**Kick-off: tracked vineyard robot with a seven-axis spraying arm**

Our estate's field automation team needs a robot to spray single vines on slopes where tractors slide and people now walk with knapsacks. The team will build, run and repair it. We plan two machines a year.

**Ground**
- Climb 50% slopes with a full load of spray, and drive at 0.5 m/s.
- Cross terrace edges 150 mm high, and turn on the spot between rows.
- Stay within 800 mm width and 1.8 m working length. Over the tracks it must park within 1.5 m, for our trailer.
- Weigh no more than 160 kg without spray liquid.

**Spraying**
- Carry 25 L. Supply pressure is 5 bar, and at least 1 L/min must leave the nozzle.
- Bring the nozzle to 1.8 m above the ground, and 0.8 m out beyond the track's side.
- Carry 2 kg at the tool flange anywhere in the arm's range, because we will also try other tools. The flange is ISO 9409-1-50-4-M6, like our existing tools.

**Power and safety**
- Run on 48 V, to suit our chargers, and draw no more than 1,200 W. The battery must come out in the field without dismantling the machine.
- A stop button on the machine and a radio stop must each halt travel and spraying. The robot must then stay put on the slope.

**Surroundings**
- It works outdoors in dust, light rain and its own spray drift, and stands tilted for long periods. Spray residues are corrosive.

**Making it**
- Our farm-machinery workshop builds it with two fitters. At this volume we can make simple formers and small hand-run moulds, but no production tooling. Wearing parts must be replaceable with hand tools.

Please come back with a layout, the numbers behind it, and a plain list of what it will not do.

## Design

**What the slope asks**

I estimate 120 kg dry. It could grow to 138 kg, so with 30 kg of liquid I size for 168 kg, or 1,650 N. A 50% slope is 26.6°. Gravity takes 1,650 × 0.447 = 737 N, and track and soil drag, at an assumed 0.25, takes 368 N. The tracks must pull 1,105 N.

Turning is the harder case. With four contact patches a length L apart and tracks 628 mm apart, skid steering needs about μ × weight × L / 628. At μ = 0.6 and L = 1,130 mm that is 1,780 N. At 670 mm it is 1,055 N. A long stance is steady and a short one turns, so the stance has to change.

**Four short tracks that swing**

One fixed pair of long tracks loses on that turning force. Wheels small enough for the row would struggle at a 150 mm edge. I choose four tracked flippers on pivots 670 mm apart.

Pointing apart and 15° down, they touch the ground 1,130 mm apart. All pointing to the rear, they touch 670 mm apart and the robot is 1,290 mm long. Raised, they let it stand on the large wheels at the pivots.

Powered pivots would each need 824 N × 0.231 m = 190 Nm when half the weight rests on one flipper. The stance changes seldom, so each flipper is bolted by hand at 30° steps. Nine M6 screws on a 118 mm radius hold it. That moment loads each screw with 190 / 0.118 / 9 = 179 N. A 50 mm hollow spigot in a bronze bush carries the flipper while it is turned.

**Tanks that carry the pivots**

The liquid should lie low, and something must join left to right at the pivots. Two welded stainless 304 tanks do both. Each holds about 15 L, and an 8 mm index disc is bolted to each side. A moulded plastic tank would need a large mould and a separate cross-beam.

Two 15 mm aluminium side frames, 322 mm apart, join the tanks to a central drum. The drum holds the battery and the four track drives, and its open ends give access to the plugs. Most of the other electrics stand in a round pod under a lid; the arm's controller sits in the arm's foot.

**Track and drive**

A moulded belt needs a mould as long as the track, for eight belts a year. An 08B roller chain with screwed-on rubber blocks needs only two small moulds, and a torn block is changed with a hex key. Each track has 102 links and 51 blocks, every third one tall.

The 20-tooth sprocket has a pitch radius of 40.6 mm. Each track needs 1,105 / 4 × 0.0406 = 11.2 Nm. A 250 W motor with a 26:1 planetary head and a 2:1 bevel pair gives 13 Nm, with 30 Nm peak. At 900°/s the track runs at 0.64 m/s. The motor lies along the flipper, because across it would widen the robot.

Peak chain pull is 30 / 0.0406 = 740 N. Together with 824 N of ground load, the shaft sees about 1,100 N, 34 mm outside its 6004 bearing. Before gear forces, that bends the 20 mm shaft at 48 MPa at the bearing and about 50 MPa at the bevel wheel's keyway. It puts 1.6 kN on the bearing, against about 5 kN static capacity.

Between the wheels the chain rides on a 6 mm rail of 450 HB steel. A roller pressing with 600 N gives about 920 MPa of contact pressure, which would indent mild steel.

**Seven joints in two sizes**

With the arm level, the links beyond the shoulder weigh an estimated 5.1 kg, centred 0.47 m out: 23.5 Nm. A 2 kg tool at 0.90 m adds 17.7 Nm, so the shoulder needs 41 Nm. By the same sum:
- Base: 18 Nm, on the slope.
- Upper-arm roll and elbow: 17 Nm.
- Forearm roll and wrist bend: about 4 Nm.
- Tool roll: only the tool's offset.

The first four joints use a 50 mm frameless motor and a 100:1 strain-wave gear: 0.54 × 100 × 0.72 efficiency = 39 Nm, with 74 Nm peak. The last three use a smaller set of 9 Nm, 34 Nm peak. A crossed-roller bearing in each takes the tilting load. One size throughout would load the shoulder with a heavy wrist.

The link shells are printed in ASA, with aluminium rings bonded into their ends for the screws and the motor's heat. Carbon shells would be stiffer, but each shape needs its own mould.

**Processes for two machines a year**

Sheet parts are laser-cut, folded and welded. Frames, housings and wheels are milled or turned. The pod lid is spun over one former, and the flipper covers are vacuum formed, which asks for draft and rounded edges. Motors, gears, bearings, chain, battery, pump and most electronics are bought; the seven joint boards and the pump's board are made for this robot.

**Leads and hoses**

Motor leads pass from the drum through the hollow pivots, so turning a flipper does not cut them off. In the arm one flat bus runs from joint to joint. Four joints turn endlessly through slip rings; the three bending joints twist their leads. Hoses run from a foot valve in each tank to a pump beside the arm, then 5 m of coiled hose goes to the lance. That hose limits the endless joints.

**Building and servicing**

Drum, tanks, pod and deck are screwed to one side frame, then the other is laid on. Flippers follow, then the arm from its foot outward.

Two M5 screws from below free the battery, which slides out to the left. The drive head moves 18 mm outward to tension the chain. That is enough to take out two links when the chain has worn.

**Check against the brief**

- Slope: force met, 1,280 N at rated torque against 1,105 N. Soil grip is to be tested. Tipping has still to be worked out before release, above all across the slope with the arm stretched downhill.
- Speed: met, 0.64 m/s, while arm and pump rest. With both working on a full climb, the power cap below slows the tracks, and 0.5 m/s is still to be shown.
- Terrace edge: to be tested. With the flippers 15° up, the tip's centre is 265 mm high, but the body's flanges then clear the ground by only 37 mm. With them 15° down, the drive heads clear it by 52 mm, or by about 47 mm when moved fully out.
- Turning on the spot: met on level ground only with peak torque, so turns must be short. With 412 N of track and soil drag added, the short stance asks 1,470 N and the long one 2,190 N, against 1,280 N rated and 2,960 N peak. Turning on a slope is to be tested. With the flippers apart it sweeps a circle of about 1.73 m, so we must ask the estate how wide its rows are.
- Size: met, 694 mm wide (limit 800), 1,580 mm long with flippers apart (1,800), 1,290 mm parked (1,500). With the drive heads moved fully out for worn chains, these lengths grow to about 1,615 and 1,310 mm.
- Dry mass: met on estimate, 120 to 138 kg against 160 kg; to be weighed.
- Liquid: met, 30 L against 25 L. On a 50% slope a full tank puts under 15 mbar on the filler's breather valve, which opens outward at 50 mbar. Whether warming air then forces liquid out has to be tested.
- Nozzle: an estimated 1.15 L/min at 3.7 bar from the 5 bar supply; to be tested.
- Nozzle reach: met, 2.07 m high and 1.0 m beyond the track, taken singly. Asked for 1.8 m and 0.8 m at once, it misses: that point is 1.59 m from the shoulder, and the nozzle reaches 1.37 m. The lance would have to be 0.22 m longer; the estate has to say.
- Payload: missed as a lasting load at full level reach, 41 Nm against 39 Nm. The lance adds to it, and so does a tool whose mass lies beyond the flange. Peak torque covers short moves. The shoulder must get a motor and gear set sized for the lance and the arm's new brakes as well, so above 41 / (100 × 0.72) = 0.57 Nm at the motor, which may widen the joint.
- Tool flange: met for screws, pilot, dowel and rim. The last link is 70 mm across, and a tool that centres on the rim would not fit over that, so its last 8 mm are turned down to the standard's 63 mm.
- Power: 48 V met, and 1,200 W met by a cap in software. Climbing takes 4 × 6 A × 48 V = 1,150 W, plus about 40 W for the computer. With the arm and pump working as well it could reach 30 A, or 1,440 W. Keeping the arm still is not enough: without brakes it draws power to hold itself up, and even with them the pump's 30 W brings the climb to 1,220 W. Software therefore caps the whole draw at 1,200 W by slowing the tracks on climbs and in turns. With everything at work, 1,440 - 1,150 = 290 W goes elsewhere and 910 W is left for the tracks; the climbing speed left has to be measured.
- Battery exchange: met with the flippers apart. With them parked to the rear, the battery passes over the front left track with only about 8 mm to spare. A flipper swung up beside the drum blocks it.
- Stops: met for halting tracks and pump, missed for holding the arm. Spring-applied brakes then hold the tracks; each must bear 737 / 4 × 0.0406 / 52 = 0.14 Nm at its motor, to be tested. The arm has no brakes. Its shorted motors let it sink at about 10°/s, so people must keep clear. It could still trap someone, so each joint from the base to the wrist bend needs a spring-applied brake that can be released by hand. The brakes widen the bending joints, and their weight adds to the shoulder's 41 Nm.
- Weather: missed at the drum, whose open ends have no covers, so rain, drift and mud can reach the drives and the battery's plug. The lid keeps vertical rain from falling into the pod on a 50% slope, but water that lands on the pod's rim can run in, and wind can drive rain under the lid. The arm resists only light spray. Drift is to be tested. The drum needs sealed, shallow domed end covers that come off by hand, and the battery's leads must move from its open left end to the port on top. The gap under the pod's lid must be closed, and all leads into pod and drum sealed, because the drum's cable ports let rain in too. Cooling then has to be tested.
- Corrosion: not shown. The tanks are stainless and the side frames painted, but the carriers and motor tubes are bare aluminium and the chain is only blackened. The aluminium needs anodising, the chain must be a plated one, and samples must be tested in the estate's sprays.
- Hand tools: met for blocks, chain, rails, wheels and pivot bushes. A pressed-in bush would need a press, so it slides into the pivot block, and a 2 mm lip in the flipper's flange keeps it in. Changing the stance also needs the robot on blocks.

As drawn, it will not hold its arm after a stop, carry 2 kg lastingly at full level reach, bring the nozzle 1.8 m up and 0.8 m out at once, keep weather out of the drum and pod, or change its stance without being lifted.

No run time was set. The 960 Wh battery lasts 48 minutes at 1,200 W.

The model that follows does not yet have the arm's brakes, the stronger shoulder, the closed drum and pod, or the corrosion protection. Please hold its release until it has them. The power cap goes into the software during the build.

design.py (build123d, millimetres) builds the pieces and their assembly, and ends with product, the parts list, where each made piece names the folder of its shop programs. Part 1 of 5:

FILE: design.py
"""Vineyard robot: four tracked flippers, two spray tanks and a seven-axis arm with a lance.

The robot stands with its rear toward +x. In its own frame, BODY, x runs across, y to the rear and z up.
Side pieces have their z along the pivots' axis, pointing outward.
"""

import functools
import math
from collections import defaultdict
from types import SimpleNamespace as Sizes

from build123d import *


# ---------------------------------------------------------------- standard sizes
PITCH = {2: 0.4, 2.5: 0.45, 3: 0.5, 4: 0.7, 5: 0.8, 6: 1.0, 8: 1.25, 16: 1.5}
TAP_DRILL = {2: 1.6, 2.5: 2.05, 3: 2.5, 4: 3.3, 5: 4.2, 6: 5.0, 8: 6.8, 16: 14.5}
CLEARANCE = {2: 2.4, 2.5: 2.9, 3: 3.4, 4: 4.5, 5: 5.5, 6: 6.6, 8: 9.0}
COUNTERBORE = {3: 6.2, 4: 8.0, 6: 11.0}
CAP_HEAD = {2: 3.8, 2.5: 4.5, 3: 5.5, 4: 7, 5: 8.5, 6: 10, 8: 13}
SUNK_HEAD = 2.24  # ISO 10642 head, in diameters
NUT, LOCK_NUT_H, WASHER_M8 = {4: (7, 3.2), 6: (10, 5.2)}, 7, (8.4, 16, 1.6)
BALL_BEARING = {"6004": (20, 42, 12), "6002": (15, 32, 9), "6802": (15, 24, 5), "6701": (12, 18, 4)}  # all with two contact seals
LEAD_IN, SHORT_LEAD_IN, LEAD_IN_ANGLE = 0.8, 0.3, 30  # a side, at the mouth of a milled seat
EDGE_BREAK = 0.3  # cut on the plates' edges that a hand meets, and left out of the solids

# ---------------------------------------------------------------- body; heights are from the pivots' axis
PIVOT_Y = 335
FRAME_IN, FRAME_T, FRAME_END, FRAME_FOOT = 161, 15, 349, -24
ARCH_R, ARCH_TOP, ARCH_W = 475, 281, 36
BELLY_R, BELLY_TOP = 500, 20
STRUT_AT, STRUT_R, STRUT_W = (215, -130), 240, 22
EYE_R, EYE_W, RING_R = 100, 35, 134
PLATE_Z, PLATE_T = 200, 15  # deck and pod rim
EAR_Y, EAR_W, EAR_BARS, EAR_SCREWS = (113, 262), 16, (27, 66), (121, 207, 230)

DRUM_Z, DRUM_R, DRUM_T = 145, 109, 2
DRUM_RING_R, DRUM_RING_T, DRUM_SCREW_R, DRUM_SCREW_ANGLES = 124, 10, 116.5, (27, 39, 51, 63)
DRUM_PORT_D, DRUM_PORT_X, GROMMET_BORE = 36, 77, 30  # cable ports
TRAY_L, TRAY_W, TRAY_T, TRAY_FLOOR, TRAY_TOP = 294, 118, 3, -78, 30
SADDLE_X, SADDLE_T, SADDLE_NOTCH = 100, 10, (14, 14)
BATTERY = (260, 108, 140)
BATTERY_PLUG, BATTERY_PLUG_AT, BATTERY_PLUG_SUNK, BATTERY_POLES = (22, 11, 22), (32, -30), 8, 11
DRIVE, DRIVE_X, DRIVE_SCREW = (128, 93, 27), 83, (54, 24)  # all of a drive's plugs face the drum's open end

TANK_HALF, TANK_SIDE_T, TANK_T, TANK_TOP = 142, 3, 2, 100
TANK_FOLDS = [(133, 100), (145, 0), (55, -96), (-50, -96), (-225, 28), (-225, 100)]  # 15 L
TANK_BOSS_D, TANK_BOSS_AT = 25, (65, 60)
TANK_SHIM = 1  # chosen boss by boss after welding, to set the discs parallel and as far apart as the frames
FILLER_AT, FILLER_THREAD, FILLER_PITCH, FILLER_BORE, FILLER_H = (78, 86), 64, 2, 54, 36
FILLER_COLLAR = (80, 8)
CAP_D, CAP_H, CAP_DEPTH, CAP_FLUTES, CAP_FLUTE_D = 82, 30, 21, 10, 16
VENT_D, BREATHER, BREATHER_THREAD, BREATHER_TAP = 2, (10, 10), (5, 4), 5.5
HATCH_AT, HATCH_R, HATCH_T, HATCH_SCREW_R, GLAND_HOLE = (-98, 84), 41, 3, 33, 16.2
HATCH_BORE, HATCH_RING = 52, (78, 6)
OUTLET_AT, OUTLET_D, OUTLET_H = (0, 2), 28, 8  # the drain in the floor
GASKET_T, GASKET_SQUEEZE = 2, 0.35
FOOT_VALVE, FOOT_VALVE_AT = (26, 40), (HATCH_AT[0], 20, TANK_FOLDS[2][1] + TANK_T)

DISC_R, DISC_T, DISC_BORE = 129, 8, 40
DISC_WINDOW_D, DISC_WINDOW_R = 56, 75
INDEX_R, INDEX_COUNT, STUD_D, STUD_L, STUD_HOLE = 118, 12, 12, 20, 13
FRAME_SCREW_ANGLES = (90, 120, 180)
SPIGOT_D, SPIGOT_BORE, SPIGOT_L, SPIGOT_FLANGE, SPIGOT_SCREW_R = 50, 32, 66, (84, 6), 34
KEEPER_Z, KEEPER_GROOVE = 219, (44, 8.4)

POD_Y, POD_R, POD_T, POD_Z, POD_FLOOR_T, POD_RIM_W = -258, 135, 2, 110, 4, 12
DRAIN_D, DRAIN_R = 6, 124
SHELF_POST_L, SHELF_POST_R, SHELF_R, SHELF_T = 50, 112, 120, 3
LID_POST_L, LID_POST_R = 70, 129
LID_R, LID_STEP, LID_H, LID_T = 147, 6, 34, 2
SWITCH_AT, ANTENNA_AT, CHARGE_AT, ANTENNA_BUSH_AT = (5, -92), (-8, -45), (44, -74), (-26, -100)
CHARGE_POLES, CHARGE_FLANGE, ANTENNA_BUSH = (14, 34, 14), (34, 38, 3), (6, 2.5)
# Units in the pod: length, width, height, place
POD_UNITS = {"Arm converter": (100, 70, 39, (-42, -42)), "Logic converter": (74, 60, 32, (58, -42)),
             "Contactor": (70, 37, 40, (56, 16)), "Shunt regulator": (94, 41, 35, (-45, 20))}
SHELF_UNITS = {"Computer": (117, 112, 38, (-20, -34)), "Inertial unit": (44, 70, 14, (68, -34)), "Fuse block": (46, 64, 35, (66, 40)),
               "Radio stop": (50, 40, 20, (-40, 70)), "Precharge unit": (40, 30, 20, (10, 84))}
# Keyed plugs in their sockets: width, height, length. A unit's ports: plug, face, and place on that face
PLUGS = {"heavy": (16, 11, 14), "power": (12, 9, 12), "signal": (9, 6, 10), "USB": (15, 8, 24), "LAN": (15, 13, 22)}
PORTS = {"Arm converter": {"in": ("power", "-Y", 22, 16), "arm": ("power", "-Y", -4, 16), "shunt": ("power", "-X", -18, 18)},
         "Logic converter": {"in": ("power", "-Y", 8, 12), "computer": ("power", "-Y", -12, 12), "12 V": ("power", "+X", 20, 16)},
         "Contactor": {"tracks in": ("heavy", "+Y", 0, 11), "tracks": ("heavy", "+Y", 19, 11), "arm in": ("power", "+Y", -19, 28), "arm": ("power", "+X", 0, 20),
                       "coil": ("signal", "+Y", 6, 30), "mirror": ("signal", "+Y", 24, 30)},
         "Shunt regulator": {"in": ("power", "-X", -6, 18)},
         "Computer": {"in": ("power", "+Y", 44, 29), "LAN": ("LAN", "+Y", 22, 29), "CAN": ("signal", "+Y", 0, 29), "pump": ("USB", "+Y", -22, 29), "inertial": ("USB", "+Y", -42, 29)},
         "Inertial unit": {"USB": ("USB", "+Z", 0, 18), "antenna": ("signal", "+Z", 0, -20)},
         "Fuse block": {"plus": ("heavy", "+Z", -11, -22), "minus": ("heavy", "+Z", 11, -22), "tracks": ("heavy", "+Z", 10, 8), "arm": ("power", "+Z", -11, 20), "logic": ("power", "+Z", -11, 0),
                        "precharge": ("power", "+Z", 10, 24), "charge": ("power", "-Y", 14, 27), "12 V": ("power", "+X", -22, 24), "pump": ("power", "+X", -6, 24), "stop": ("signal", "+X", 8, 24)},
         "Radio stop": {"in": ("signal", "+Z", 7, -14), "button": ("signal", "+Z", 0, 12), "feedback": ("signal", "+Z", 0, -2), "coil": ("signal", "+Z", 14, -2), "torque off": ("signal", "+Z", 14, 12),
                        "pump in": ("power", "+Z", -15, -4), "pump": ("power", "+Z", -15, 12)},
         "Precharge unit": {"in": ("signal", "+Z", -11, -8), "coil": ("signal", "+Z", 11, -8), "supply": ("power", "+Z", -10, 6), "loads": ("power", "+Z", 10, 6)},
         "Track drive": {"encoder": ("power", "+X", -39, 17), "on": ("heavy", "+X", -24.5, 10), "CAN on": ("signal", "+X", -11, 14), "torque off": ("signal", "+X", 0, 14),
                         "CAN in": ("signal", "+X", 11, 14), "in": ("heavy", "+X", 24.5, 10), "motor": ("power", "+X", 39, 17)},
         "Arm controller": {"in": ("power", "-Y", 12, 61), "LAN": ("power", "-Y", -12, 61), "bus": ("signal", "+Z", 14, 0)}}
UNIT_SCREW_INSET = 12
PUMP_BOARD, PUMP_BOARD_AT, PUMP_BOARD_SCREW, PUMP_BOARD_SPACER = (84, 44), (-34, 72), (38, 18), 7
PUMP_BOARD_LEADS = [(25.5, 16), (-36, 0), (40, 0)]  # supply, pump and USB
BOARD_T = 1.6

ARM_Y, DECK_R, ARM_PLATE_T, ARM_PLATE_SCREW_R = 230, 120, 5, 106
PUMP_AT, PUMP_MOTOR, PUMP_HEAD = (-88, -22), (46, 96), (58, 58, 52)
PUMP_CUP_H, PUMP_CUP_WALL, PUMP_CUP_FLOOR, PUMP_SCREW_R = 48, 3, 4, 14
KEY_HOLE_D = 10  # in the deck, under the pump's screws
STOP_BOX, STOP_AT, STOP_SCREW_X = (68, 50, 68), (-116, -70), 22
BRACKET_T, BRACKET_FOOT, BRACKET_RISE, BRACKET_SCREW = 4, 27, 46, (14, 17)

# ---------------------------------------------------------------- flipper: x from the pivot to the tip, z from the robot's middle
FLIPPER_L, FLIPPER_DROOP = 383, 15
FLANGE_Z, FLANGE_T = FRAME_IN + STUD_L, 6
LOCK_ANGLES = range(60, 301, 30)
FLANGE_HOLE_D, FLANGE_HOLE_R = 5, 80
BLOCK_Z, BLOCK_T, BLOCK_R, BLOCK_SCREW_R = FLANGE_Z + FLANGE_T, 93, 57, 46
BLOCK_STEP, COLLAR_X, COLLAR_DROP, COLLAR_NECK, COLLAR_CORNER = (59.5, 18), (85, 120), 83, 44, 12
COLLAR_HOLES = {11: [(53, -22), (53, 0), (53, 22)], 8.5: [(70, 14), (70, 28)], 4: [(53, -38), (53, 38), (77, -22), (77, 0)]}
BUSH, BUSH_SEAT, BUSH_LIP = (50, 55, 30), 55.1, 2  # the bush slides into its seat, and the flange's lip keeps it in
WELL_D, WELL_Z, MOTOR_BAY_D, MOTOR_BAY_X, TUBE_SEAT_X = 70, 230, 50, 30, 72
DRIVE_Z, TUBE_D, TUBE_WALL, TUBE_X = 236, 56, 4, (77, 267)
LEAD_X, LEAD_Z, LEAD_D, LEAD_HOLE_D = 250.5, 263, 5, 9  # the motor's lead leaves the tube and enters the pivot block
GUIDE, GUIDE_FIN, GUIDE_SCREW_Z = (20, 28, 11), (2.5, 21), 10  # the lead's guide on the pivot block
LEAD_SLIT = 6  # lets the tube slide on past that lead
CASE_W, CASE_L, CASE_WALL, CASE_SOCKET, ROD_AT, ROD_L = 66, 83, 7, 10, 25.5, 265
CASE_PAD_L, HEAD_CLAMP = 58, (300, 18)  # the gear case is clamped to the carrier through two slots
HEAD_TRAVEL = (-2, 18)  # from its place with a new chain. It takes up 34 mm, so a worn chain can be shortened by two links
GEARHEAD, GEARHEAD_PILOT, GEARHEAD_SCREW_R, GEARHEAD_SHAFT = (52, 65), (32, 9), 22, (12, 29.5)
MOTOR_D, MOTOR_L, BRAKE_L, ENCODER_L = 45, 144, 40, 27
BEVEL_MODULE, BEVEL_TEETH, BEVEL_FACE, WHEEL_FRONT = 1.5, (18, 36), 9, 11
SHIM_T, END_FLOAT = 0.3, 0.1  # DIN 988 shims, chosen at assembly, set both gears and the shaft's float
HEAD_R, HEAD_Z, HEAD_BORE, HEAD_CAP_T, HEAD_CAP_PILOT, HEAD_SCREW_R = 43, (199, 294), 70, 4, 10, 39
HEAD_BEARING_Z, SEAL, SEAL_LAND = 274, (20, 35, 6), 31
WHEEL_HUB_D, WHEEL_WASHER = 36, (20, 28, 2)  # the washer keeps the hub off the bearing's seal
SPROCKET_Z, SPROCKET_BORE, SPROCKET_HUB_D, KEY_W = 298, 18, 40, 6
KEYS = ((259, 20), (307.5, 14))  # middle and length
CARRIER_Z, CARRIER_T, CARRIER_END, CARRIER_RIM, CARRIER_POCKET, CARRIER_RIB = 280, 15, 330, 14, 10, 10
CARRIER_RIB_ANGLES, CARRIER_EDGE = (45, 90, 270, 315), 2
CARRIER_RELIEF = 4  # the bevel on the chain's side clears the nut plates when the idler leans
POSTS, POST_D = [(118, 72), (118, -72), (300, 0)], 18
RAIL_HOLE, COVER_HOLE, CLAMP_RING_T = 10, 9, 4
RAIL_SCREWS, POST_FLATS = [(185, 79), (185, -79), (260, 60), (260, -60)], (14, 5)
TRACK_Z, WHEEL_T, RUN_R = 314, 7, 1100
CHAIN = Sizes(pitch=12.7, links=102, roller=8.51, inside=7.75, plate=1.6, high=11.8, lug_top=8.9, lug_w=36.4, lug_l=11.5, holes=25.4,
              pin=(4.45, 17), joining_pin=20.9, clip=(8, 0.6))  # ISO 606 08B-1, K1 lugs
LUG_NUT = (10, 5, 1)  # the nut plate under a lug: width, depth from the lug's top, and bevel
SPROCKET_TEETH, IDLER_TEETH = 20, 60
TOOTH_TIP, TOOTH_RELIEF = 3.2, 1.6  # ISO 606: height above the pitch circle, and side relief
HUB_D, HUB_Z, HUB_FLANGE, HUB_SCREW_R, AXLE_COLLAR = 56, (298, 330), (84, 9), 35, (26, 3, 5)
RAIL_X, RAIL_NOTCH, RAIL_T, RAIL_WEB, RAIL_WINDOW, RAIL_RAMP = (80, 332), 18, 6, 14, (132, 260), 8
SIDE_RAIL_PLAY = 0.5  # under the nut plates and the chain's plates
CHANNEL_W = 27  # clears the connecting link's pins on either side, with the chain pushed over
PAD_L, PAD_W, PAD_LOW, PAD_TALL, PAD_DRAFT = 24, 38, 18, 36, 1.5
PAD_PLATE_T = 2
COVER_Z, COVER_H, COVER_T, COVER_OUT, COVER_EDGE, DISH_R, DISH_DEPTH, COVER_DRAFT = 334, 13, 2.8, 6, 10, 82, 3, 3
DIMPLE_R, DIMPLE_DEPTH = 7, 3.5

# ---------------------------------------------------------------- arm: each link has z along it and its bending axis along y
LINK_L = (156.4, 128.4, 210.4, 210.4, 208.4, 105.9, 105.9, 61.5)
LINK_STEP = (0, 5.4, 6.4, 6.4, 6.4, 0, 0)
POSE = (175.5, -72, 180, -126, 15, -34, -12)
BEND_RANGE = {2: 129, 4: 148, 6: 120}
JOINT_R = (46, 46, 43, 43, 35, 35, 35)
BAND_T, BAND_GAP, COLLAR_T, SHELL_SCREW_Z = 1.2, 0.2, 2, 7.5
RING_WALL, RING_BOND, BOND_GAP = 1.2, 14, 0.15  # the spigot of an end ring, bonded into its shell
FOOT_H, FOOT_BORE, FOOT_FLOOR, FOOT_SCREW_R = 44, 68, 10, 39
FOOT_DRAIN = (0, -22)
CONTROLLER, CONTROLLER_Y = (50, 18, 72), 8
PANEL_W, PANEL_Z, PANEL_Y, PANEL_T, PANEL_WINDOW, SOCKET_AT = 62, (10, 92), -53, 3, (44, 58, 84), (12, 71)
TOOL_WALL, TOOL_SCREW_R, TOOL_RIM, TOOL_PILOT, TOOL_DOWEL = 11.5, 25, (63, 8), (31.5, 4), (6, 7)  # ISO 9409-1-50-4-M6
HOLDER_SLEEVE_D = 9
HOLDER_R, HOLDER_T, EAR_R, EAR_T, LANCE_X = 37, 10, 13, 16, 59
LANCE_D, LANCE_WALL, LANCE_Z = 10, 1, (41.5, 491.5)

# The two actuators; z = 0 is the joint's plane, with the motor below and the output above
# The gears' bolt circles and pilots are those of size 17 and 14 cup sets. The shells' screws lie where no link's neck is in a straight driver's way
LARGE = Sizes(name="Large", d=76, band=14, wall=5, barrel=59, shell_angles=(125, 168, 232, 308, 12, 55), cross=(50, 66, 8), nut_d=56,
              spline=(60, 6.5), spline_screws=8, spline_screw_r=27, long_screw=40, cup=(43, 26.5), cup_flange=27, cup_pilot=10, cup_screw=(5, 12), cup_screw_r=9.5, cup_dowel_r=10.5,
              stator=(50, 31, 21), rotor=26, bearing="6802", disc_screw_r=35.5, spoke_hole=(12, 22), cup_boss=30, slip_ring=(18, 26),
              washer=(20, 23.8, 0.4), seal=(8, 15, 3), cover=(26, 62), bundle=3.9, channels=True,
              torque=(39, 74), speed=80, motor="0.54 Nm, 1.75 Nm peak", size=17, grams=dict(stator=105, rotor=30, spline=70, cup=30, wave=50, cross=40, slip=9))
SMALL = Sizes(name="Small", d=60, band=13, wall=3, barrel=51, shell_angles=(130, 198, 270, 342, 50), cross=(40, 51, 5), nut_d=45,
              spline=(50, 6), spline_screws=6, spline_screw_r=22, long_screw=35, cup=(35, 23.5), cup_flange=23, cup_pilot=11, cup_screw=(4, 10), cup_screw_r=8.5, cup_dowel_r=9.25,
              stator=(38, 24, 16), rotor=18, bearing="6701", disc_screw_r=27.7, spoke_hole=(7, 18), cup_boss=27, slip_ring=(12, 19.5),
              washer=(15, 17.8, 0.25), seal=(8, 12, 3), cover=(24.6, 50), bundle=3.2, channels=False,
              torque=(9, 34), speed=70, motor="0.14 Nm, 0.45 Nm peak", size=14, grams=dict(stator=52, rotor=14, spline=42, cup=18, wave=30, cross=14, slip=7))
ACTUATORS = (LARGE,) * 4 + (SMALL,) * 3
SPLINE_Z, STEP_Z, CROSS_Z, RIB, DISC_THICK, PRESS_GAP = -3, (5, 9), 11.5, (2.2, 2), 3, 0.1
NOSE_PITCH, NOSE_NUT_T, NOSE_RELIEF, NOSE_NUT_SLOT = 0.75, 4.5, (0.6, 1.3), (4, 1.5)
CUP_BOSS_T, WIRE_TUBE, ROTOR_BORE, DOWEL_L, GEAR_DOWEL, DISC_DOWEL = 3, (8, 7), 9, 8, 3, 2.5
WASHER_ROOM, WASHER_FREE, WASHER_WAVES = 0.8, 1.1, 4  # a wave washer loads the rotor's bearings against the wave generator's thrust with 90 N, in the small size with 39 N
CASE_RECESS, ROTOR_GAP, BOLT_CHANNEL = 0.6, 0.5, (6, 23.2)
WAVE_HUB_WALL, GREASE_COVER_T, GAUGE = 2, 1, (8, 4, 0.5)
STANDING_TUBE, STANDING_TUBE_END = (6, 5), 7  # this and the bridge's heights are from the board's face
BRIDGE_R, BRIDGE_Z, BRIDGE_LEG_D = 14, (5, 8), 4
BUS_D, FLAT_LEADS_W, TIE, TIE_R = 1.6, 7.5, (2.5, 1), 9  # the leads lie two deep under a cable tie
JOINT_BOARD_R, JOINT_BOARD_BORE, JOINT_BOARD_SCREW_R, JOINT_BOARD_SPACER, JOINT_BOARD_TURN = 23, 11, 15.5, 4, 120
THERMAL_PAD, THERMAL_PAD_AT = (10, 9, 4.5), (17.2, 123)  # squeezed between board and motor cap, behind the motor's bridge; radius and angle on the board
MAGNET, ROTOR_SENSOR_R = (22, 2.5), 13  # the sensor lies beside the ring, in 32 to 100 mT
CODE_DISC, CODE_HUB_D, CODE_GAP, CODE_HEAD, CODE_HEAD_AT = (26, 1), 10, 2.5, (5, 5, 1), (10.7, 230)
BUS_SOCKET, BUS_SOCKET_AT, LEAD_PADS_AT = (13, 7, 2), (17.7, -30), (18.5, 6)  # radius and angle on the board; the socket's mouth faces the link's neck
KEY_PADS_AT = (-14.5, -11)  # the wrist buttons' leads, on the last board
SLIP_RING_D, SLIP_FLANGE, SLIP_SCREW_R, SLIP_STUB = 12.5, (24, 2), 9, (5, 3)
for a in (LARGE, SMALL):
    a.ball = BALL_BEARING[a.bearing]
    a.spline_back = SPLINE_Z - a.spline[1]
    a.front_bearing = a.spline_back - 1.5  # its upper face
    a.stator_top = a.spline_back - (4 if a is LARGE else 3.5)
    a.stator_back = a.stator_top - a.stator[2]
    a.case_back = a.stator_back - 0.5
    a.rear_bearing = a.stator_back + (3.3 if a is LARGE else 2.8)
    a.washer_seat = a.rear_bearing - a.ball[2] - WASHER_ROOM
    a.cap_back = a.washer_seat - 1
    a.board = a.cap_back - JOINT_BOARD_SPACER
    a.tube_end = a.board - BOARD_T - CODE_GAP - CODE_DISC[1]
    a.cup_top = a.spline_back + a.cup[1]
    a.cross_top = CROSS_Z + a.cross[2]
    a.nose_top = a.cross_top + NOSE_NUT_T
    a.disc_low = a.nose_top + 0.5
    a.ring_top = a.disc_low - PRESS_GAP
    a.top = a.disc_low + DISC_THICK

# Link shells from the tube's end to the barrel's axis: z, half width, underside, side edge, back, and how far the round has become a D
SHOULDER_ROWS = [(14, 46, -46, 0, 46, 0), (32, 46, -45, 0, 47, 0), (46, 46, -32, 2, 49, 0.2), (60, 45, -6, 6, 52, 0.6), (70, 45, 5, 8, 53, 0.9), (79, 45, 8.6, 8.6, 53.6, 1)]
UPPER_ARM_ROWS = [(14, 43, -43, 0, 43, 0), (40, 42, -41, 0, 44, 0), (75, 39, -29, 2, 46, 0.1), (105, 36, -14, 5, 49, 0.3), (135, 35, 0, 7, 51, 0.6), (160, 37, 7.6, 7.6, 52, 1)]
FOREARM_ROWS = [(13, 35, -35, 0, 35, 0), (45, 35, -33, 0, 37, 0), (80, 33, -21, 2, 41, 0.1), (110, 31, -7, 5, 46, 0.3), (138, 32, 4, 7, 50, 0.7), (160, 35, 7.6, 7.6, 52, 1)]
WRIST_ROWS = [(13, 35, -35, 0, 35, 0), (28, 35, -34.5, 0, 37, 0), (42, 34, -24, 3, 42, 0.2), (55, 33, -1, 10, 47, 0.6), (62, 33, 9, 12, 49, 0.9), (68, 33, 13, 13, 50, 1)]
SHELLS = {  # rows, length, step to the joint's plane, joint at the tube, joint at the barrel
    "Shoulder shell": (SHOULDER_ROWS, LINK_L[1], LINK_STEP[1], 1, 2),
    "Inner arm shell": (UPPER_ARM_ROWS, LINK_L[2], LINK_STEP[2], 3, 2),
    "Outer arm shell": (UPPER_ARM_ROWS, LINK_L[3], LINK_STEP[3], 3, 4),
    "Forearm shell": (FOREARM_ROWS, LINK_L[4], LINK_STEP[4], 5, 4),
    "Wrist shell": (WRIST_ROWS, LINK_L[5], LINK_STEP[5], 5, 6),
}
LOFT_STEPS = 36
SHELL_SLANT = dict.fromkeys(("Inner arm shell", "Outer arm shell"), 40)  # the longest shells lie across the printer's room

# ---------------------------------------------------------------- modelling helpers
UP, DOWN = (Align.CENTER, Align.CENTER, Align.MIN), (Align.CENTER, Align.CENTER, Align.MAX)
FLIP = Rot(180, 0, 0)


def polar(radius, angle):
    return radius * math.cos(math.radians(angle)), radius * math.sin(math.radians(angle))


def ring_of(radius, count, start=0):
    return [polar(radius, start + 360 * k / count) for k in range(count)]


def corners(x, y):
    return [(x, y), (-x, y), (-x, -y), (x, -y)]


def shifted(spots, by):
    return [(x + by[0], y + by[1]) for x, y in spots]


def on_top(z, spots):
    """Seats for holes and screws: the origin lies on the face and +Z points out of it."""
    return [Pos(x, y, z) for x, y in spots]


def under(z, spots):
    return [Pos(x, y, z) * FLIP for x, y in spots]


def facing(way, points):
    return [Plane(origin=p, z_dir=way).location for p in points]


def radial(radius, z, angles):
    return [Rot(0, 0, angle) * Pos(radius, 0, z) * Rot(0, 90, 0) for angle in angles]


def drill(seats, d, depth):
    with Locations(*[seat * Pos(0, 0, 0.3) for seat in seats]):
        Cylinder(d / 2, depth + 0.3, align=DOWN, mode=Mode.SUBTRACT)


def tap(seats, m, depth):
    """A blind thread, with the drilled run-out under it."""
    drill(seats, m, depth)
    drill(seats, TAP_DRILL[m], depth + 2 * PITCH[m])


def countersink(seats, m, depth, over=0.3):
    drill(seats, CLEARANCE[m], depth)
    mouth, hole = SUNK_HEAD * m / 2 + over, CLEARANCE[m] / 2
    with Locations(*[seat * Pos(0, 0, over) for seat in seats]):
        Cone(hole, mouth, mouth - hole, align=DOWN, mode=Mode.SUBTRACT)


def counterbore(seats, m, depth, sunk):
    drill(seats, CLEARANCE[m], depth)
    drill(seats, COUNTERBORE[m], sunk)


def lead_in(seats, d, size=LEAD_IN):
    with Locations(*seats):
        Cone(d / 2 - size, d / 2 + size, 2 * size / math.tan(math.radians(LEAD_IN_ANGLE)), align=DOWN, mode=Mode.SUBTRACT)


def half_section(points):
    """The face to revolve about Z: (radius, z), or (radius, z, chamfer)."""
    outline = []
    for k, point in enumerate(points):
        here = Vector(point[0], 0, point[1])
        beside = [Vector(p[0], 0, p[1]) for p in (points[k - 1], points[(k + 1) % len(points)])]
        outline += [here + (p - here).normalized() * point[2] for p in beside] if len(point) > 2 else [here]
    return Face(Wire.make_polygon(outline))


def turned(points):
    with BuildPart() as piece:
        revolve(half_section(points), Axis.Z)
    return piece.part


def sleeve(bore, outside, z0, z1, *edge):
    """With edge, all four edges have that chamfer."""
    return turned([(bore / 2, z0, *edge), (outside / 2, z0, *edge), (outside / 2, z1, *edge), (bore / 2, z1, *edge)])


def round_corners(sketch, radius, where=lambda v: True):
    """Fillets the true corners of a sketch."""
    def kinked(v):
        ways = [e.tangent_at(0 if (e @ 0 - Vector(v)).length < 1e-4 else 1) for e in sketch.edges() if min((e @ t - Vector(v)).length for t in (0, 1)) < 1e-4]
        return len(ways) == 2 and abs(ways[0].dot(ways[1])) < 0.999
    fillet([v for v in sketch.vertices() if where(v) and kinked(v)], radius)


def female(seats, m, depth):
    """The tapped holes of a bought piece, for the list of pieces."""
    return [{"male": False, "d": m, "pitch": PITCH[m], "from": list(s.position), "to": list((s * Pos(0, 0, -depth)).position)} for s in seats]


def thread(male, d, pitch, z0, z1):
    return [{"male": male, "d": d, "pitch": pitch, "from": [0, 0, z0], "to": [0, 0, z1]}]


# ---------------------------------------------------------------- the track's path
SPROCKET_R, IDLER_R = (CHAIN.pitch / 2 / math.sin(math.pi / teeth) for teeth in (SPROCKET_TEETH, IDLER_TEETH))
RUN_X = (FLIPPER_L**2 + (RUN_R - IDLER_R) ** 2 - (RUN_R - SPROCKET_R) ** 2) / (2 * FLIPPER_L)
RUN_Y = -math.sqrt((RUN_R - IDLER_R) ** 2 - RUN_X**2)
TIP_ANGLE, HEEL_ANGLE = (math.degrees(math.atan2(-RUN_Y, x - RUN_X)) for x in (FLIPPER_L, 0))
TRACK_ARCS = [((FLIPPER_L, 0), SPROCKET_R, 0, TIP_ANGLE), ((RUN_X, RUN_Y), RUN_R, TIP_ANGLE, HEEL_ANGLE), ((0, 0), IDLER_R, HEEL_ANGLE, 180)]


def teardrop(out):
    """The chain's pitch line, moved outward."""
    at = lambda k, angle, side=1: Vector(TRACK_ARCS[k][0][0] + polar(TRACK_ARCS[k][1] + out, angle)[0], side * (TRACK_ARCS[k][0][1] + polar(TRACK_ARCS[k][1] + out, angle)[1]))
    run = lambda side: Edge.make_three_point_arc(at(1, TIP_ANGLE, side), at(1, (TIP_ANGLE + HEEL_ANGLE) / 2, side), at(1, HEEL_ANGLE, side))
    tip = Edge.make_three_point_arc(at(0, TIP_ANGLE, -1), at(0, 0), at(0, TIP_ANGLE))
    heel = Edge.make_three_point_arc(at(2, HEEL_ANGLE), at(2, 180), at(2, HEEL_ANGLE, -1))
    return Face(Wire([tip, run(1), heel, run(-1)]))


def chain_pins():
    """The pins' places, anticlockwise from the tip."""
    links = [TIP_ANGLE / 360 * SPROCKET_TEETH, 0, (180 - HEEL_ANGLE) / 360 * IDLER_TEETH]
    links[1] = CHAIN.links / 2 - sum(links)
    upper = []
    for n in range(CHAIN.links // 2):
        along, k = n + 0.5, 0
        while along > links[k]:
            along, k = along - links[k], k + 1
        centre, radius, start, end = TRACK_ARCS[k]
        upper.append(Vector(*centre) + Vector(*polar(radius, start + (end - start) * along / links[k])))
    return upper + [Vector(p.X, -p.Y) for p in upper[::-1]]


PINS = chain_pins()
LINKS = [Pos((p + q) / 2) * Rot(0, 0, math.degrees(math.atan2(p.Y - q.Y, p.X - q.X))) for p, q in zip(PINS[-1:] + PINS, PINS)]  # +Y points outward
PAD_SEATS = [link * Pos(0, CHAIN.lug_top, 0) * Rot(-90, 0, 0) for link in LINKS[::2]]
PAD_SCREWS = [(0, CHAIN.holes / 2), (0, -CHAIN.holes / 2)]
PAD_TOP = PAD_L / 2 - (PAD_TALL - PAD_PLATE_T) * math.tan(math.radians(PAD_DRAFT))
PIVOT_Z = -min((Rot(0, 0, -FLIPPER_DROOP) * seat * Pos(x, 0, PAD_TALL)).position.Y for seat in PAD_SEATS[::3] for x in (PAD_TOP, -PAD_TOP))


# ---------------------------------------------------------------- body
DRUM_SCREWS = [spot for angle in DRUM_SCREW_ANGLES for spot in ring_of(DRUM_SCREW_R, 4, angle)]
DRUM_PORTS = [*radial(DRUM_R, DRUM_PORT_X, (0, 180)), *radial(DRUM_R, -DRUM_PORT_X, (0, 180)), *radial(DRUM_R, 0, [90])]
BATTERY_SCREWS = [(SADDLE_X, 0), (-SADDLE_X, 0)]
STUDS = ring_of(INDEX_R, INDEX_COUNT, FLIPPER_DROOP)
FRAME_DISC_SCREWS = [(side * (PIVOT_Y + polar(INDEX_R, angle)[0]), polar(INDEX_R, angle)[1]) for side in (1, -1) for angle in FRAME_SCREW_ANGLES]
FRAME_EAR_SCREWS = [(side * y, PLATE_Z + PLATE_T / 2) for side in (1, -1) for y in EAR_SCREWS]


def make_side_frame():
    arch_centre, belly_centre = (0, ARCH_TOP - ARCH_R), (0, BELLY_TOP - BELLY_R)
    with BuildSketch() as upper_window:
        with Locations(arch_centre):
            Circle(ARCH_R - ARCH_W)
        with Locations((STRUT_AT[0] - 10, 170)):
            Rectangle(220, 180, mode=Mode.INTERSECT)
        for centre, radius in (((0, DRUM_Z), RING_R), (STRUT_AT, STRUT_R), ((PIVOT_Y, 0), EYE_R + EYE_W)):
            with Locations(Location(centre, -90)):
                Circle(radius, mode=Mode.SUBTRACT)
        round_corners(upper_window, 32, lambda v: v.Y > PLATE_Z)
        round_corners(upper_window, 7)
    with BuildSketch() as lower_window:
        with Locations(STRUT_AT):
            Circle(STRUT_R - STRUT_W)
        with Locations((STRUT_AT[0] - 55, 50)):
            Rectangle(200, 120, mode=Mode.INTERSECT)
        for centre, radius in (((0, DRUM_Z), RING_R), (belly_centre, BELLY_R + STRUT_W), ((PIVOT_Y, 0), EYE_R + EYE_W)):
            with Locations(Location(centre, 90)):
                Circle(radius, mode=Mode.SUBTRACT)
        round_corners(lower_window, 7)
    with BuildPart() as frame:
        with BuildSketch() as plate:
            with Locations(arch_centre):
                Circle(ARCH_R)
            with Locations((0, FRAME_FOOT)):
                Rectangle(2 * FRAME_END, 2 * ARCH_TOP, align=(Align.CENTER, Align.MIN), mode=Mode.INTERSECT)
            with Locations(belly_centre):
                Circle(BELLY_R, mode=Mode.SUBTRACT)
            with Locations(Location((PIVOT_Y, 0), -90), Location((-PIVOT_Y, 0), -90)):
                Circle(EYE_R, mode=Mode.SUBTRACT)
            round_corners(plate, 5)
            with Locations((0, DRUM_Z)):
                Circle(DRUM_R - DRUM_T, mode=Mode.SUBTRACT)
            for window in (upper_window.sketch, lower_window.sketch):
                add([window, window.mirror(Plane.YZ)], mode=Mode.SUBTRACT)
        extrude(amount=FRAME_T)
        drill(on_top(FRAME_T, [(side * (PIVOT_Y + x), y) for side in (1, -1) for x, y in STUDS if x < 0 and y > 0]), STUD_HOLE, FRAME_T)
        countersink(on_top(FRAME_T, shifted(DRUM_SCREWS, (0, DRUM_Z))), 5, FRAME_T)
        countersink(on_top(FRAME_T, FRAME_DISC_SCREWS + FRAME_EAR_SCREWS), 6, FRAME_T)
    return frame.part


def make_drum_shell():
    with BuildPart() as shell:
        with BuildSketch():
            Circle(DRUM_R)
            Circle(DRUM_R - DRUM_T, mode=Mode.SUBTRACT)
        extrude(amount=FRAME_IN, both=True)
        drill(DRUM_PORTS, DRUM_PORT_D, 6)
        drill([radial(DRUM_R, x, [-90])[0] for x, _ in BATTERY_SCREWS], SADDLE_NOTCH[0] - 2, 4)
    return shell.part


def make_drum_ring():
    with BuildPart() as ring:
        with BuildSketch():
            Circle(DRUM_RING_R)
            Circle(DRUM_R + 0.2, mode=Mode.SUBTRACT)
        extrude(amount=DRUM_RING_T)
        drill(on_top(DRUM_RING_T, DRUM_SCREWS), 5, DRUM_RING_T)
    return ring.part


def make_saddle():
    with BuildPart() as saddle:
        with BuildSketch():
            Circle(DRUM_R - DRUM_T)
            with Locations((0, TRAY_FLOOR)):
                Rectangle(TRAY_W, DRUM_R, align=(Align.CENTER, Align.MAX), mode=Mode.INTERSECT)
            with Locations((0, TRAY_FLOOR - SADDLE_NOTCH[1])):
                Rectangle(SADDLE_NOTCH[0], DRUM_R, align=(Align.CENTER, Align.MAX), mode=Mode.SUBTRACT)
        extrude(amount=SADDLE_T)
        drill(facing((0, 1, 0), [(0, TRAY_FLOOR, SADDLE_T / 2)]), CLEARANCE[5], SADDLE_NOTCH[1])
    return saddle.part


CORNERS = {f"{end_name} {side_name}": (side, end) for end, end_name in ((-1, "front"), (1, "rear")) for side, side_name in ((1, "left"), (-1, "right"))}
DRIVE_SEATS = [Plane(origin=(side * DRIVE_X, end * TRAY_W / 2, -TRAY_FLOOR), x_dir=(side, 0, 0), z_dir=(0, end, 0)).location for side, end in CORNERS.values()]
DRIVE_SCREWS = corners(*DRIVE_SCREW)


def make_battery_tray():
    with BuildPart() as tray:
        with BuildSketch(Plane.YZ) as channel:
            Rectangle(TRAY_W, TRAY_TOP - TRAY_FLOOR, align=(Align.CENTER, Align.MIN))
            with Locations((0, TRAY_T)):
                Rectangle(TRAY_W - 2 * TRAY_T, TRAY_TOP - TRAY_FLOOR, align=(Align.CENTER, Align.MIN), mode=Mode.SUBTRACT)
            fillet(channel.vertices().group_by(Axis.Y)[1], TRAY_T * 4 / 3)
            fillet(channel.vertices().group_by(Axis.Y)[0], TRAY_T * 7 / 3)
        extrude(amount=TRAY_L / 2, both=True)
        drill(on_top(TRAY_T, BATTERY_SCREWS), CLEARANCE[5], TRAY_T)
        drill([seat * screw for seat in DRIVE_SEATS for screw in on_top(0, DRIVE_SCREWS)], 3, TRAY_T)
    return tray.part


def make_tank_side():
    with BuildPart() as side:
        with BuildSketch() as outline:
            Polygon(*TANK_FOLDS[::-1], align=None)
            round_corners(outline, 2.5 * TANK_T, lambda v: v.Y < TANK_TOP)
        extrude(amount=TANK_SIDE_T)
    return side.part


HATCH_SCREWS, OUTLET_HOLE = ring_of(HATCH_SCREW_R, 6), OUTLET_D - 5.8


def make_tank_trough():
    with BuildPart() as trough:
        with BuildSketch(Plane.YZ) as wall:
            Polygon(*TANK_FOLDS[::-1], align=None)
            round_corners(wall, 2.5 * TANK_T, lambda v: v.Y < TANK_TOP)
            add(Face(wall.face().outer_wire().offset_2d(-TANK_T)), mode=Mode.SUBTRACT)
            with Locations((0, TANK_TOP - TANK_T)):
                Rectangle(4 * TANK_HALF, TANK_TOP, align=(Align.CENTER, Align.MIN), mode=Mode.SUBTRACT)
        extrude(amount=TANK_HALF - TANK_SIDE_T, both=True)
        drill(under(TANK_FOLDS[2][1], [OUTLET_AT]), OUTLET_HOLE, TANK_T)
    return trough.part


def make_tank_top():
    with BuildPart() as top:
        with BuildSketch():
            with Locations((0, TANK_FOLDS[-1][0])):
                Rectangle(2 * (TANK_HALF - TANK_SIDE_T), TANK_FOLDS[0][0] - TANK_FOLDS[-1][0], align=(Align.CENTER, Align.MIN))
            with Locations(FILLER_AT):
                Circle(FILLER_BORE / 2 + 3.1, mode=Mode.SUBTRACT)
            with Locations(HATCH_AT):
                Circle(HATCH_BORE / 2, mode=Mode.SUBTRACT)
        extrude(amount=TANK_T)
        drill(on_top(TANK_T, shifted(HATCH_SCREWS, HATCH_AT)), CLEARANCE[4], TANK_T)
    return top.part


def hatch_plate(bore, outside, thick, hole):
    with BuildPart() as plate:
        add(sleeve(bore, outside, 0, thick))
        drill(on_top(thick, HATCH_SCREWS), hole, thick)
    return plate.part


def make_hatch():
    """The foot valve comes out on its hose through the opening under it."""
    return hatch_plate(GLAND_HOLE, 2 * HATCH_R, HATCH_T, CLEARANCE[4])


def make_hatch_ring():
    return hatch_plate(HATCH_BORE, *HATCH_RING, 4)


TANK_BOSS_L = FRAME_IN - DISC_T - TANK_SHIM - TANK_HALF


def make_tank_boss():
    return turned([(4, 0), (TANK_BOSS_D / 2, 0), (TANK_BOSS_D / 2, TANK_BOSS_L, 0.5), (4, TANK_BOSS_L)])


FILLER_THREAD_Z = (FILLER_H - 16, FILLER_H)


def make_filler_neck():
    r, bore, relief = FILLER_THREAD / 2, FILLER_BORE / 2, FILLER_THREAD_Z[0]
    return turned([(bore, -TANK_T), (bore + 3, -TANK_T), (bore + 3, 0), (FILLER_COLLAR[0] / 2, 0), (FILLER_COLLAR[0] / 2, FILLER_COLLAR[1], 2), (r + 3, FILLER_COLLAR[1]),
                   (r + 3, relief - 4.15, 0.5), (r - 1.5, relief - 4.15), (r - 1.5, relief), (r, relief), (r, FILLER_H, 1.3), (bore, FILLER_H, 0.5)])


def make_filler_cap():
    """The hole in its crown lets air in as the pump draws, through the breather valve under it."""
    r = FILLER_THREAD / 2
    with BuildPart() as cap:
        revolve(half_section([(r, 0), (CAP_D / 2, 0, 1), (CAP_D / 2, CAP_H, 3), (VENT_D / 2, CAP_H), (VENT_D / 2, CAP_DEPTH), (r + 0.5, CAP_DEPTH), (r + 0.5, CAP_DEPTH - 6), (r, CAP_DEPTH - 6)]), Axis.Z)
        drill(on_top(CAP_H, ring_of(CAP_D / 2 + 2.5, CAP_FLUTES)), CAP_FLUTE_D, 20)
        tap(under(CAP_DEPTH, [(0, 0)]), BREATHER_THREAD[0], BREATHER_TAP)
    return cap.part


def make_outlet_socket():
    r = OUTLET_D / 2
    return turned([(8, -TANK_T), (r - 3, -TANK_T), (r - 3, 0), (r, 0), (r, OUTLET_H, 0.5), (8, OUTLET_H)])


SPIGOT_SCREWS = ring_of(SPIGOT_SCREW_R, 4, 45)


def make_index_disc():
    with BuildPart() as disc:
        Cylinder(DISC_R, DISC_T, align=UP)
        drill(on_top(DISC_T, [(0, 0)]), DISC_BORE, DISC_T)
        drill(on_top(DISC_T, ring_of(DISC_WINDOW_R, 4)), DISC_WINDOW_D, DISC_T)
        drill(on_top(DISC_T, corners(*TANK_BOSS_AT)), CLEARANCE[8], DISC_T)
        frame_screws = {angle for a in FRAME_SCREW_ANGLES for angle in (a, 180 - a)}
        drill(on_top(DISC_T, STUDS + SPIGOT_SCREWS + [polar(INDEX_R, angle) for angle in sorted(frame_screws)]), 6, DISC_T)
    return disc.part


STUD_TAIL, STUD_THREAD, STUD_FLATS = DISC_T, 12, (10, 4)


def make_index_stud():
    with BuildPart() as stud:
        revolve(half_section([(0, -STUD_TAIL), (3, -STUD_TAIL, 0.7), (3, -1.6), (2.3, -1.6), (2.3, 0), (STUD_D / 2, 0), (STUD_D / 2, STUD_L, 0.3), (0, STUD_L)]), Axis.Z)
        tap(on_top(STUD_L, [(0, 0)]), 6, STUD_THREAD)
        with Locations(*on_top(STUD_L, [(side * (STUD_FLATS[0] + STUD_D) / 2, 0) for side in (1, -1)])):
            Box(STUD_D, STUD_D, STUD_FLATS[1], align=DOWN, mode=Mode.SUBTRACT)
    return stud.part


def make_spigot():
    r, bore, groove = SPIGOT_D / 2 - 0.02, SPIGOT_BORE / 2, KEEPER_Z - FRAME_IN
    (flange_d, flange_t), (groove_d, groove_w) = SPIGOT_FLANGE, KEEPER_GROOVE
    with BuildPart() as spigot:
        revolve(half_section([(bore, 1 - DISC_T, 1), (DISC_BORE / 2 - 0.15, 1 - DISC_T, 0.5), (DISC_BORE / 2 - 0.15, 0), (flange_d / 2, 0), (flange_d / 2, flange_t, 0.5), (r, flange_t),
                              (r, groove - groove_w / 2), (groove_d / 2, groove - groove_w / 2), (groove_d / 2, groove + groove_w / 2), (r, groove + groove_w / 2),
                              (r, SPIGOT_L, 1), (bore, SPIGOT_L, 1)]), Axis.Z)
        drill(on_top(flange_t, SPIGOT_SCREWS), CLEARANCE[6], flange_t)
    return spigot.part


def eared_plate(centre, radius, bore):
    """A round plate with an ear to each side frame, drawn for the rear."""
    with BuildSketch() as plate:
        with Locations((0, sum(EAR_Y) / 2 - centre)):
            Rectangle(2 * FRAME_IN, EAR_Y[1] - EAR_Y[0])
        with Locations((0, EAR_Y[0] + EAR_BARS[0] - centre)):
            Rectangle(2 * (FRAME_IN - EAR_W), EAR_Y[1] - EAR_Y[0] - sum(EAR_BARS), align=(Align.CENTER, Align.MIN), mode=Mode.SUBTRACT)
        with Locations(Location((0, 0), 90)):
            Circle(radius)
        round_corners(plate, 6, lambda v: abs(v.X) < FRAME_IN - 1)
        if bore:
            Circle(bore, mode=Mode.SUBTRACT)
    return plate.sketch


def ear_seats(centre):
    return [seat for side in (1, -1) for seat in facing((side, 0, 0), [(side * FRAME_IN, y - centre, PLATE_T / 2) for y in EAR_SCREWS])]


ARM_PLATE_SCREWS, FOOT_SCREWS = ring_of(ARM_PLATE_SCREW_R, 4, 45), ring_of(FOOT_SCREW_R, 4, 45)
PUMP_SCREWS = [(0, PUMP_SCREW_R), (0, -PUMP_SCREW_R)]


def make_deck():
    with BuildPart() as deck:
        extrude(eared_plate(ARM_Y, DECK_R, DECK_R - 60), PLATE_T)
        drill(on_top(PLATE_T, ARM_PLATE_SCREWS), 6, PLATE_T)
        drill(on_top(PLATE_T, shifted(PUMP_SCREWS, PUMP_AT)), KEY_HOLE_D, PLATE_T)
        tap(ear_seats(ARM_Y), 6, 12)
    return deck.part


def make_arm_plate():
    with BuildPart() as plate:
        Cylinder(DECK_R, ARM_PLATE_T, align=UP)
        drill(on_top(ARM_PLATE_T, ARM_PLATE_SCREWS + FOOT_SCREWS + [FOOT_DRAIN]), CLEARANCE[6], ARM_PLATE_T)
        countersink(under(0, shifted(PUMP_SCREWS, PUMP_AT)), 4, ARM_PLATE_T)
    return plate.part


LID_POSTS, SHELF_POSTS = ring_of(LID_POST_R, 4, 45), ring_of(SHELF_POST_R, 4)


def make_pod_rim():
    with BuildPart() as rim:
        extrude(eared_plate(-POD_Y, POD_R, POD_R - POD_RIM_W), PLATE_T)
        tap(on_top(PLATE_T, LID_POSTS), 5, 10)
        tap(on_top(PLATE_T, [(-STOP_AT[0] + x, EAR_Y[0] + POD_Y - y) for x, y in BRACKET_SCREWS]), 5, 10)
        tap(ear_seats(-POD_Y), 6, 12)
    return rim.part


def make_pod_wall():
    return sleeve(2 * (POD_R - POD_T), 2 * POD_R, 0, PLATE_Z - POD_Z)


def unit_screws(length, width):
    return corners(length / 2 - UNIT_SCREW_INSET, width / 2 - UNIT_SCREW_INSET)[::2]


def units_screws(units):
    return [spot for length, width, _, at in units.values() for spot in shifted(unit_screws(length, width), at)]


PUMP_BOARD_SCREWS = corners(*PUMP_BOARD_SCREW)


def make_pod_floor():
    with BuildPart() as floor:
        Cylinder(POD_R - POD_T - 0.2, POD_FLOOR_T, align=UP)
        drill(on_top(POD_FLOOR_T, units_screws(POD_UNITS)), CLEARANCE[4], POD_FLOOR_T)
        drill(on_top(POD_FLOOR_T, SHELF_POSTS), CLEARANCE[5], POD_FLOOR_T)
        drill(on_top(POD_FLOOR_T, ring_of(DRAIN_R, 4, 45)), DRAIN_D, POD_FLOOR_T)
        drill(on_top(POD_FLOOR_T, shifted(PUMP_BOARD_SCREWS, PUMP_BOARD_AT)), 3, POD_FLOOR_T)
    return floor.part


SHELF_PORTS, SHELF_PORT_D = [polar(SHELF_R, angle) for angle in (60, 138, -112, -60)], 56


def make_shelf():
    with BuildPart() as shelf:
        with BuildSketch() as outline:
            Circle(SHELF_R)
            with Locations(*SHELF_PORTS):
                Circle(SHELF_PORT_D / 2, mode=Mode.SUBTRACT)
            round_corners(outline, 3)
        extrude(amount=SHELF_T)
        drill(on_top(SHELF_T, SHELF_POSTS), CLEARANCE[5], SHELF_T)
        drill(on_top(SHELF_T, units_screws(SHELF_UNITS)), CLEARANCE[4], SHELF_T)
    return shelf.part


SWITCH_HOLE, ANTENNA_HOLE, SWITCH_BEHIND, ANTENNA_BEHIND = 22, 12, 28, 10

def make_pod_lid():
    with BuildPart() as lid:
        with BuildSketch(Plane.XZ) as wall:
            crown, skirt, slant = LID_R - LID_STEP, LID_R, LID_T * math.tan(math.radians(22.5))
            Polygon((0, LID_T), (0, 0), (crown - LID_T, 0), (crown - LID_T, -9), (skirt - LID_T, -15), (skirt - LID_T, LID_T - LID_H), (skirt, LID_T - LID_H),
                    (skirt, -15 + slant), (crown, -9 + slant), (crown, LID_T), align=None)
            for radius, spots in ((4, [(crown - LID_T, 0), (crown - LID_T, -9), (skirt - LID_T, -15)]), (4 + LID_T, [(crown, LID_T), (skirt, -15 + slant)]), (4 - LID_T, [(crown, -9 + slant)])):
                fillet([v for v in wall.vertices() if any(math.dist((v.X, v.Y), spot) < 0.01 for spot in spots)], radius)
        revolve(axis=Axis.Z)
        drill(on_top(LID_T, LID_POSTS), CLEARANCE[5], LID_T)
        drill(on_top(LID_T, [(0, 0)]), CLEARANCE[4], LID_T)  # centres the blank on the mandrel, and is shut by a screw
        drill(on_top(LID_T, [SWITCH_AT, CHARGE_AT]), SWITCH_HOLE, LID_T)
        drill(on_top(LID_T, [ANTENNA_BUSH_AT]), ANTENNA_BUSH[0], LID_T)
        drill(on_top(LID_T, [ANTENNA_AT]), ANTENNA_HOLE, LID_T)
    return lid.part


def make_pump_cup():
    bore = PUMP_MOTOR[0] / 2 + 0.3
    with BuildPart() as cup:
        revolve(half_section([(0, 0), (bore + PUMP_CUP_WALL, 0, 0.5), (bore + PUMP_CUP_WALL, PUMP_CUP_H, 0.5), (bore, PUMP_CUP_H, 1), (bore, PUMP_CUP_FLOOR), (0, PUMP_CUP_FLOOR)]), Axis.Z)
        drill(on_top(PUMP_CUP_FLOOR, PUMP_SCREWS), CLEARANCE[4], PUMP_CUP_FLOOR)
    return cup.part


STOP_SCREWS = [(STOP_SCREW_X, 0), (-STOP_SCREW_X, 0)]
BRACKET_SCREWS, BRACKET_REACH = [(side * BRACKET_SCREW[0], -BRACKET_SCREW[1]) for side in (1, -1)], STOP_AT[1] + EAR_Y[0]


def make_stop_bracket():
    """A Z of sheet; the origin is at the back of its riser, on the pod's ear."""
    t, end = BRACKET_T, BRACKET_REACH + STOP_BOX[1] / 2
    with BuildPart() as bracket:
        with BuildSketch(Plane.YZ) as zed:
            Polygon((-BRACKET_FOOT, 0), (0, 0), (0, BRACKET_RISE - t), (end, BRACKET_RISE - t), (end, BRACKET_RISE), (-t, BRACKET_RISE), (-t, t), (-BRACKET_FOOT, t), align=None)
            for radius, spots in ((t + 1, [(0, BRACKET_RISE - t), (-t, t)]), (2 * t + 1, [(0, 0), (-t, BRACKET_RISE)])):
                round_corners(zed, radius, lambda v: any(math.dist((v.X, v.Y), spot) < 0.01 for spot in spots))
        extrude(amount=STOP_BOX[0] / 2, both=True)
        drill(on_top(t, BRACKET_SCREWS), CLEARANCE[5], t)
        drill(on_top(BRACKET_RISE, shifted(STOP_SCREWS, (0, BRACKET_REACH))), CLEARANCE[4], t)
    return bracket.part


def make_pump_board():
    with BuildPart() as board:
        with BuildSketch():
            RectangleRounded(*PUMP_BOARD, 2)
        extrude(amount=BOARD_T)
        drill(on_top(BOARD_T, PUMP_BOARD_SCREWS), 3.2, BOARD_T)
    return board.part


# ---------------------------------------------------------------- flipper
BLOCK_SCREWS = ring_of(BLOCK_SCREW_R, 4, 45)
RODS = corners(ROD_AT, ROD_AT)
TUBE_SCREW_X = sum(COLLAR_X) / 2
WHEEL_Z = TRACK_Z - WHEEL_T / 2
GUIDE_SCREWS = [(0, GUIDE_SCREW_Z), (0, -GUIDE_SCREW_Z)]


def make_flipper_flange():
    with BuildPart() as flange:
        Cylinder(DISC_R, FLANGE_T, align=UP)
        drill(on_top(FLANGE_T, [(0, 0)]), SPIGOT_D + 1, FLANGE_T)
        drill(on_top(FLANGE_T, [(0, 0)]), BUSH_SEAT, FLANGE_T - BUSH_LIP)
        lead_in(on_top(FLANGE_T, [(0, 0)]), BUSH_SEAT)
        drill(on_top(FLANGE_T, ring_of(FLANGE_HOLE_R, 2, 30)), FLANGE_HOLE_D, FLANGE_T)
        drill(on_top(FLANGE_T, ring_of(INDEX_R, INDEX_COUNT)), CLEARANCE[6], FLANGE_T)
        countersink(under(0, BLOCK_SCREWS), 6, FLANGE_T)
    return flange.part


def make_pivot_block(hand=1):
    """z = 0 lies on the flange. The two hands are mirror images; with the flippers pointing apart, all four collars hang down."""
    front, axis = COLLAR_X[1], DRIVE_Z - BLOCK_Z
    with BuildPart() as block:
        with BuildSketch() as outline:
            Circle(BLOCK_R)
            reach = math.hypot(COLLAR_X[0], COLLAR_NECK)
            x, y = polar(BLOCK_R, math.degrees(math.atan2(COLLAR_NECK, COLLAR_X[0]) + math.acos(BLOCK_R / reach)))
            Polygon((x, y), (x, -y), (COLLAR_X[0], -COLLAR_NECK), (COLLAR_X[0], -COLLAR_DROP), (front, -COLLAR_DROP), (front, BLOCK_R), (COLLAR_X[0], BLOCK_R), (COLLAR_X[0], COLLAR_NECK), align=None)
            round_corners(outline, 10.5, lambda v: abs(abs(v.Y) - COLLAR_NECK) < 0.01)
        extrude(amount=BLOCK_T)
        with BuildSketch() as step:
            add(outline.sketch)
            Circle(BLOCK_STEP[0])
            round_corners(step, 12, lambda v: v.X < BLOCK_R)
        extrude(amount=BLOCK_STEP[1])
        with BuildSketch(Plane.YZ.offset(COLLAR_X[0] - 12)):
            with Locations(((BLOCK_R - COLLAR_DROP) / 2, BLOCK_T / 2)):
                Rectangle(BLOCK_R + COLLAR_DROP + 2, BLOCK_T + 2)
                RectangleRounded(BLOCK_R + COLLAR_DROP, BLOCK_T, COLLAR_CORNER, mode=Mode.SUBTRACT)
        extrude(amount=front, mode=Mode.SUBTRACT)
        drill(under(0, [(0, 0)]), BUSH_SEAT, BUSH[2] - FLANGE_T + BUSH_LIP)
        lead_in(under(0, [(0, 0)]), BUSH_SEAT)
        drill(under(0, [(0, 0)]), SPIGOT_D + 1, BLOCK_T)
        drill(on_top(BLOCK_T, [(0, 0)]), WELL_D, BLOCK_Z + BLOCK_T - WELL_Z)
        face = lambda spots: facing((1, 0, 0), [(front, y, axis + z) for y, z in spots])
        drill(face([(0, 0)]), MOTOR_BAY_D, front - MOTOR_BAY_X)
        drill(face([(0, 0)]), TUBE_D + 0.2, front - TUBE_SEAT_X)
        lead_in(face([(0, 0)]), TUBE_D + 0.2)
        drill(face(RODS), CLEARANCE[6], 42)
        for d, spots in COLLAR_HOLES.items():
            drill(face([(-y, z) for y, z in spots]), d, 20)
        tap(on_top(BLOCK_T, BLOCK_SCREWS) + under(0, BLOCK_SCREWS), 6, 14)
        drill(facing((0, 1, 0), [(TUBE_SCREW_X, BLOCK_R, axis)]), 8, BLOCK_R - TUBE_D / 2 + 1)
        drill(radial(BLOCK_R, KEEPER_Z - BLOCK_Z, [180]), 8, BLOCK_R - SPIGOT_D / 2 + 1)
        drill(radial(BLOCK_R, LEAD_Z - BLOCK_Z, [90]), LEAD_HOLE_D, BLOCK_R - WELL_D / 2 + 1)
        tap([radial(BLOCK_R, LEAD_Z - BLOCK_Z + z, [90])[0] for _, z in GUIDE_SCREWS], 3, 7)
        if hand < 0:
            mirror(about=Plane.XZ, mode=Mode.REPLACE)
    return block.part


def make_lead_guide():
    """z = 0 is the crown of the pivot block's drum. The fin at +Y keeps the motor's lead off the carrier's rib."""
    width, length, height = GUIDE
    with BuildPart() as guide:
        with BuildSketch(Plane.XY.offset(height)):
            Rectangle(width, length)
        extrude(amount=-2 * height)
        with BuildSketch(Plane.XZ.offset(-length / 2)):
            RectangleRounded(width, 2 * GUIDE_FIN[1], 4)
        extrude(amount=-GUIDE_FIN[0])
        with Locations((0, 0, -BLOCK_R)):
            Cylinder(BLOCK_R, 2 * length, rotation=(90, 0, 0), mode=Mode.SUBTRACT)
        drill(on_top(height, [(0, 0)]), LEAD_HOLE_D, 2 * height)
        drill(on_top(height, GUIDE_SCREWS), CLEARANCE[3], 2 * height)
    return guide.part


def make_motor_tube():
    length, lead = TUBE_X[1] - TUBE_X[0], LEAD_X - TUBE_X[0]
    with BuildPart() as tube:
        add(sleeve(TUBE_D - 2 * TUBE_WALL, TUBE_D, 0, length, 0.5))
        drill(radial(TUBE_D / 2, lead, [0]), LEAD_HOLE_D, TUBE_WALL + 1)
        with Locations((0, 0, lead)):
            Box(TUBE_D, LEAD_SLIT, length, align=(Align.MIN, Align.CENTER, Align.MIN), mode=Mode.SUBTRACT)
        drill(radial(TUBE_D / 2, length - CASE_SOCKET / 2, (90, 270)), 3, TUBE_WALL + 0.5)  # one for each hand
    return tube.part
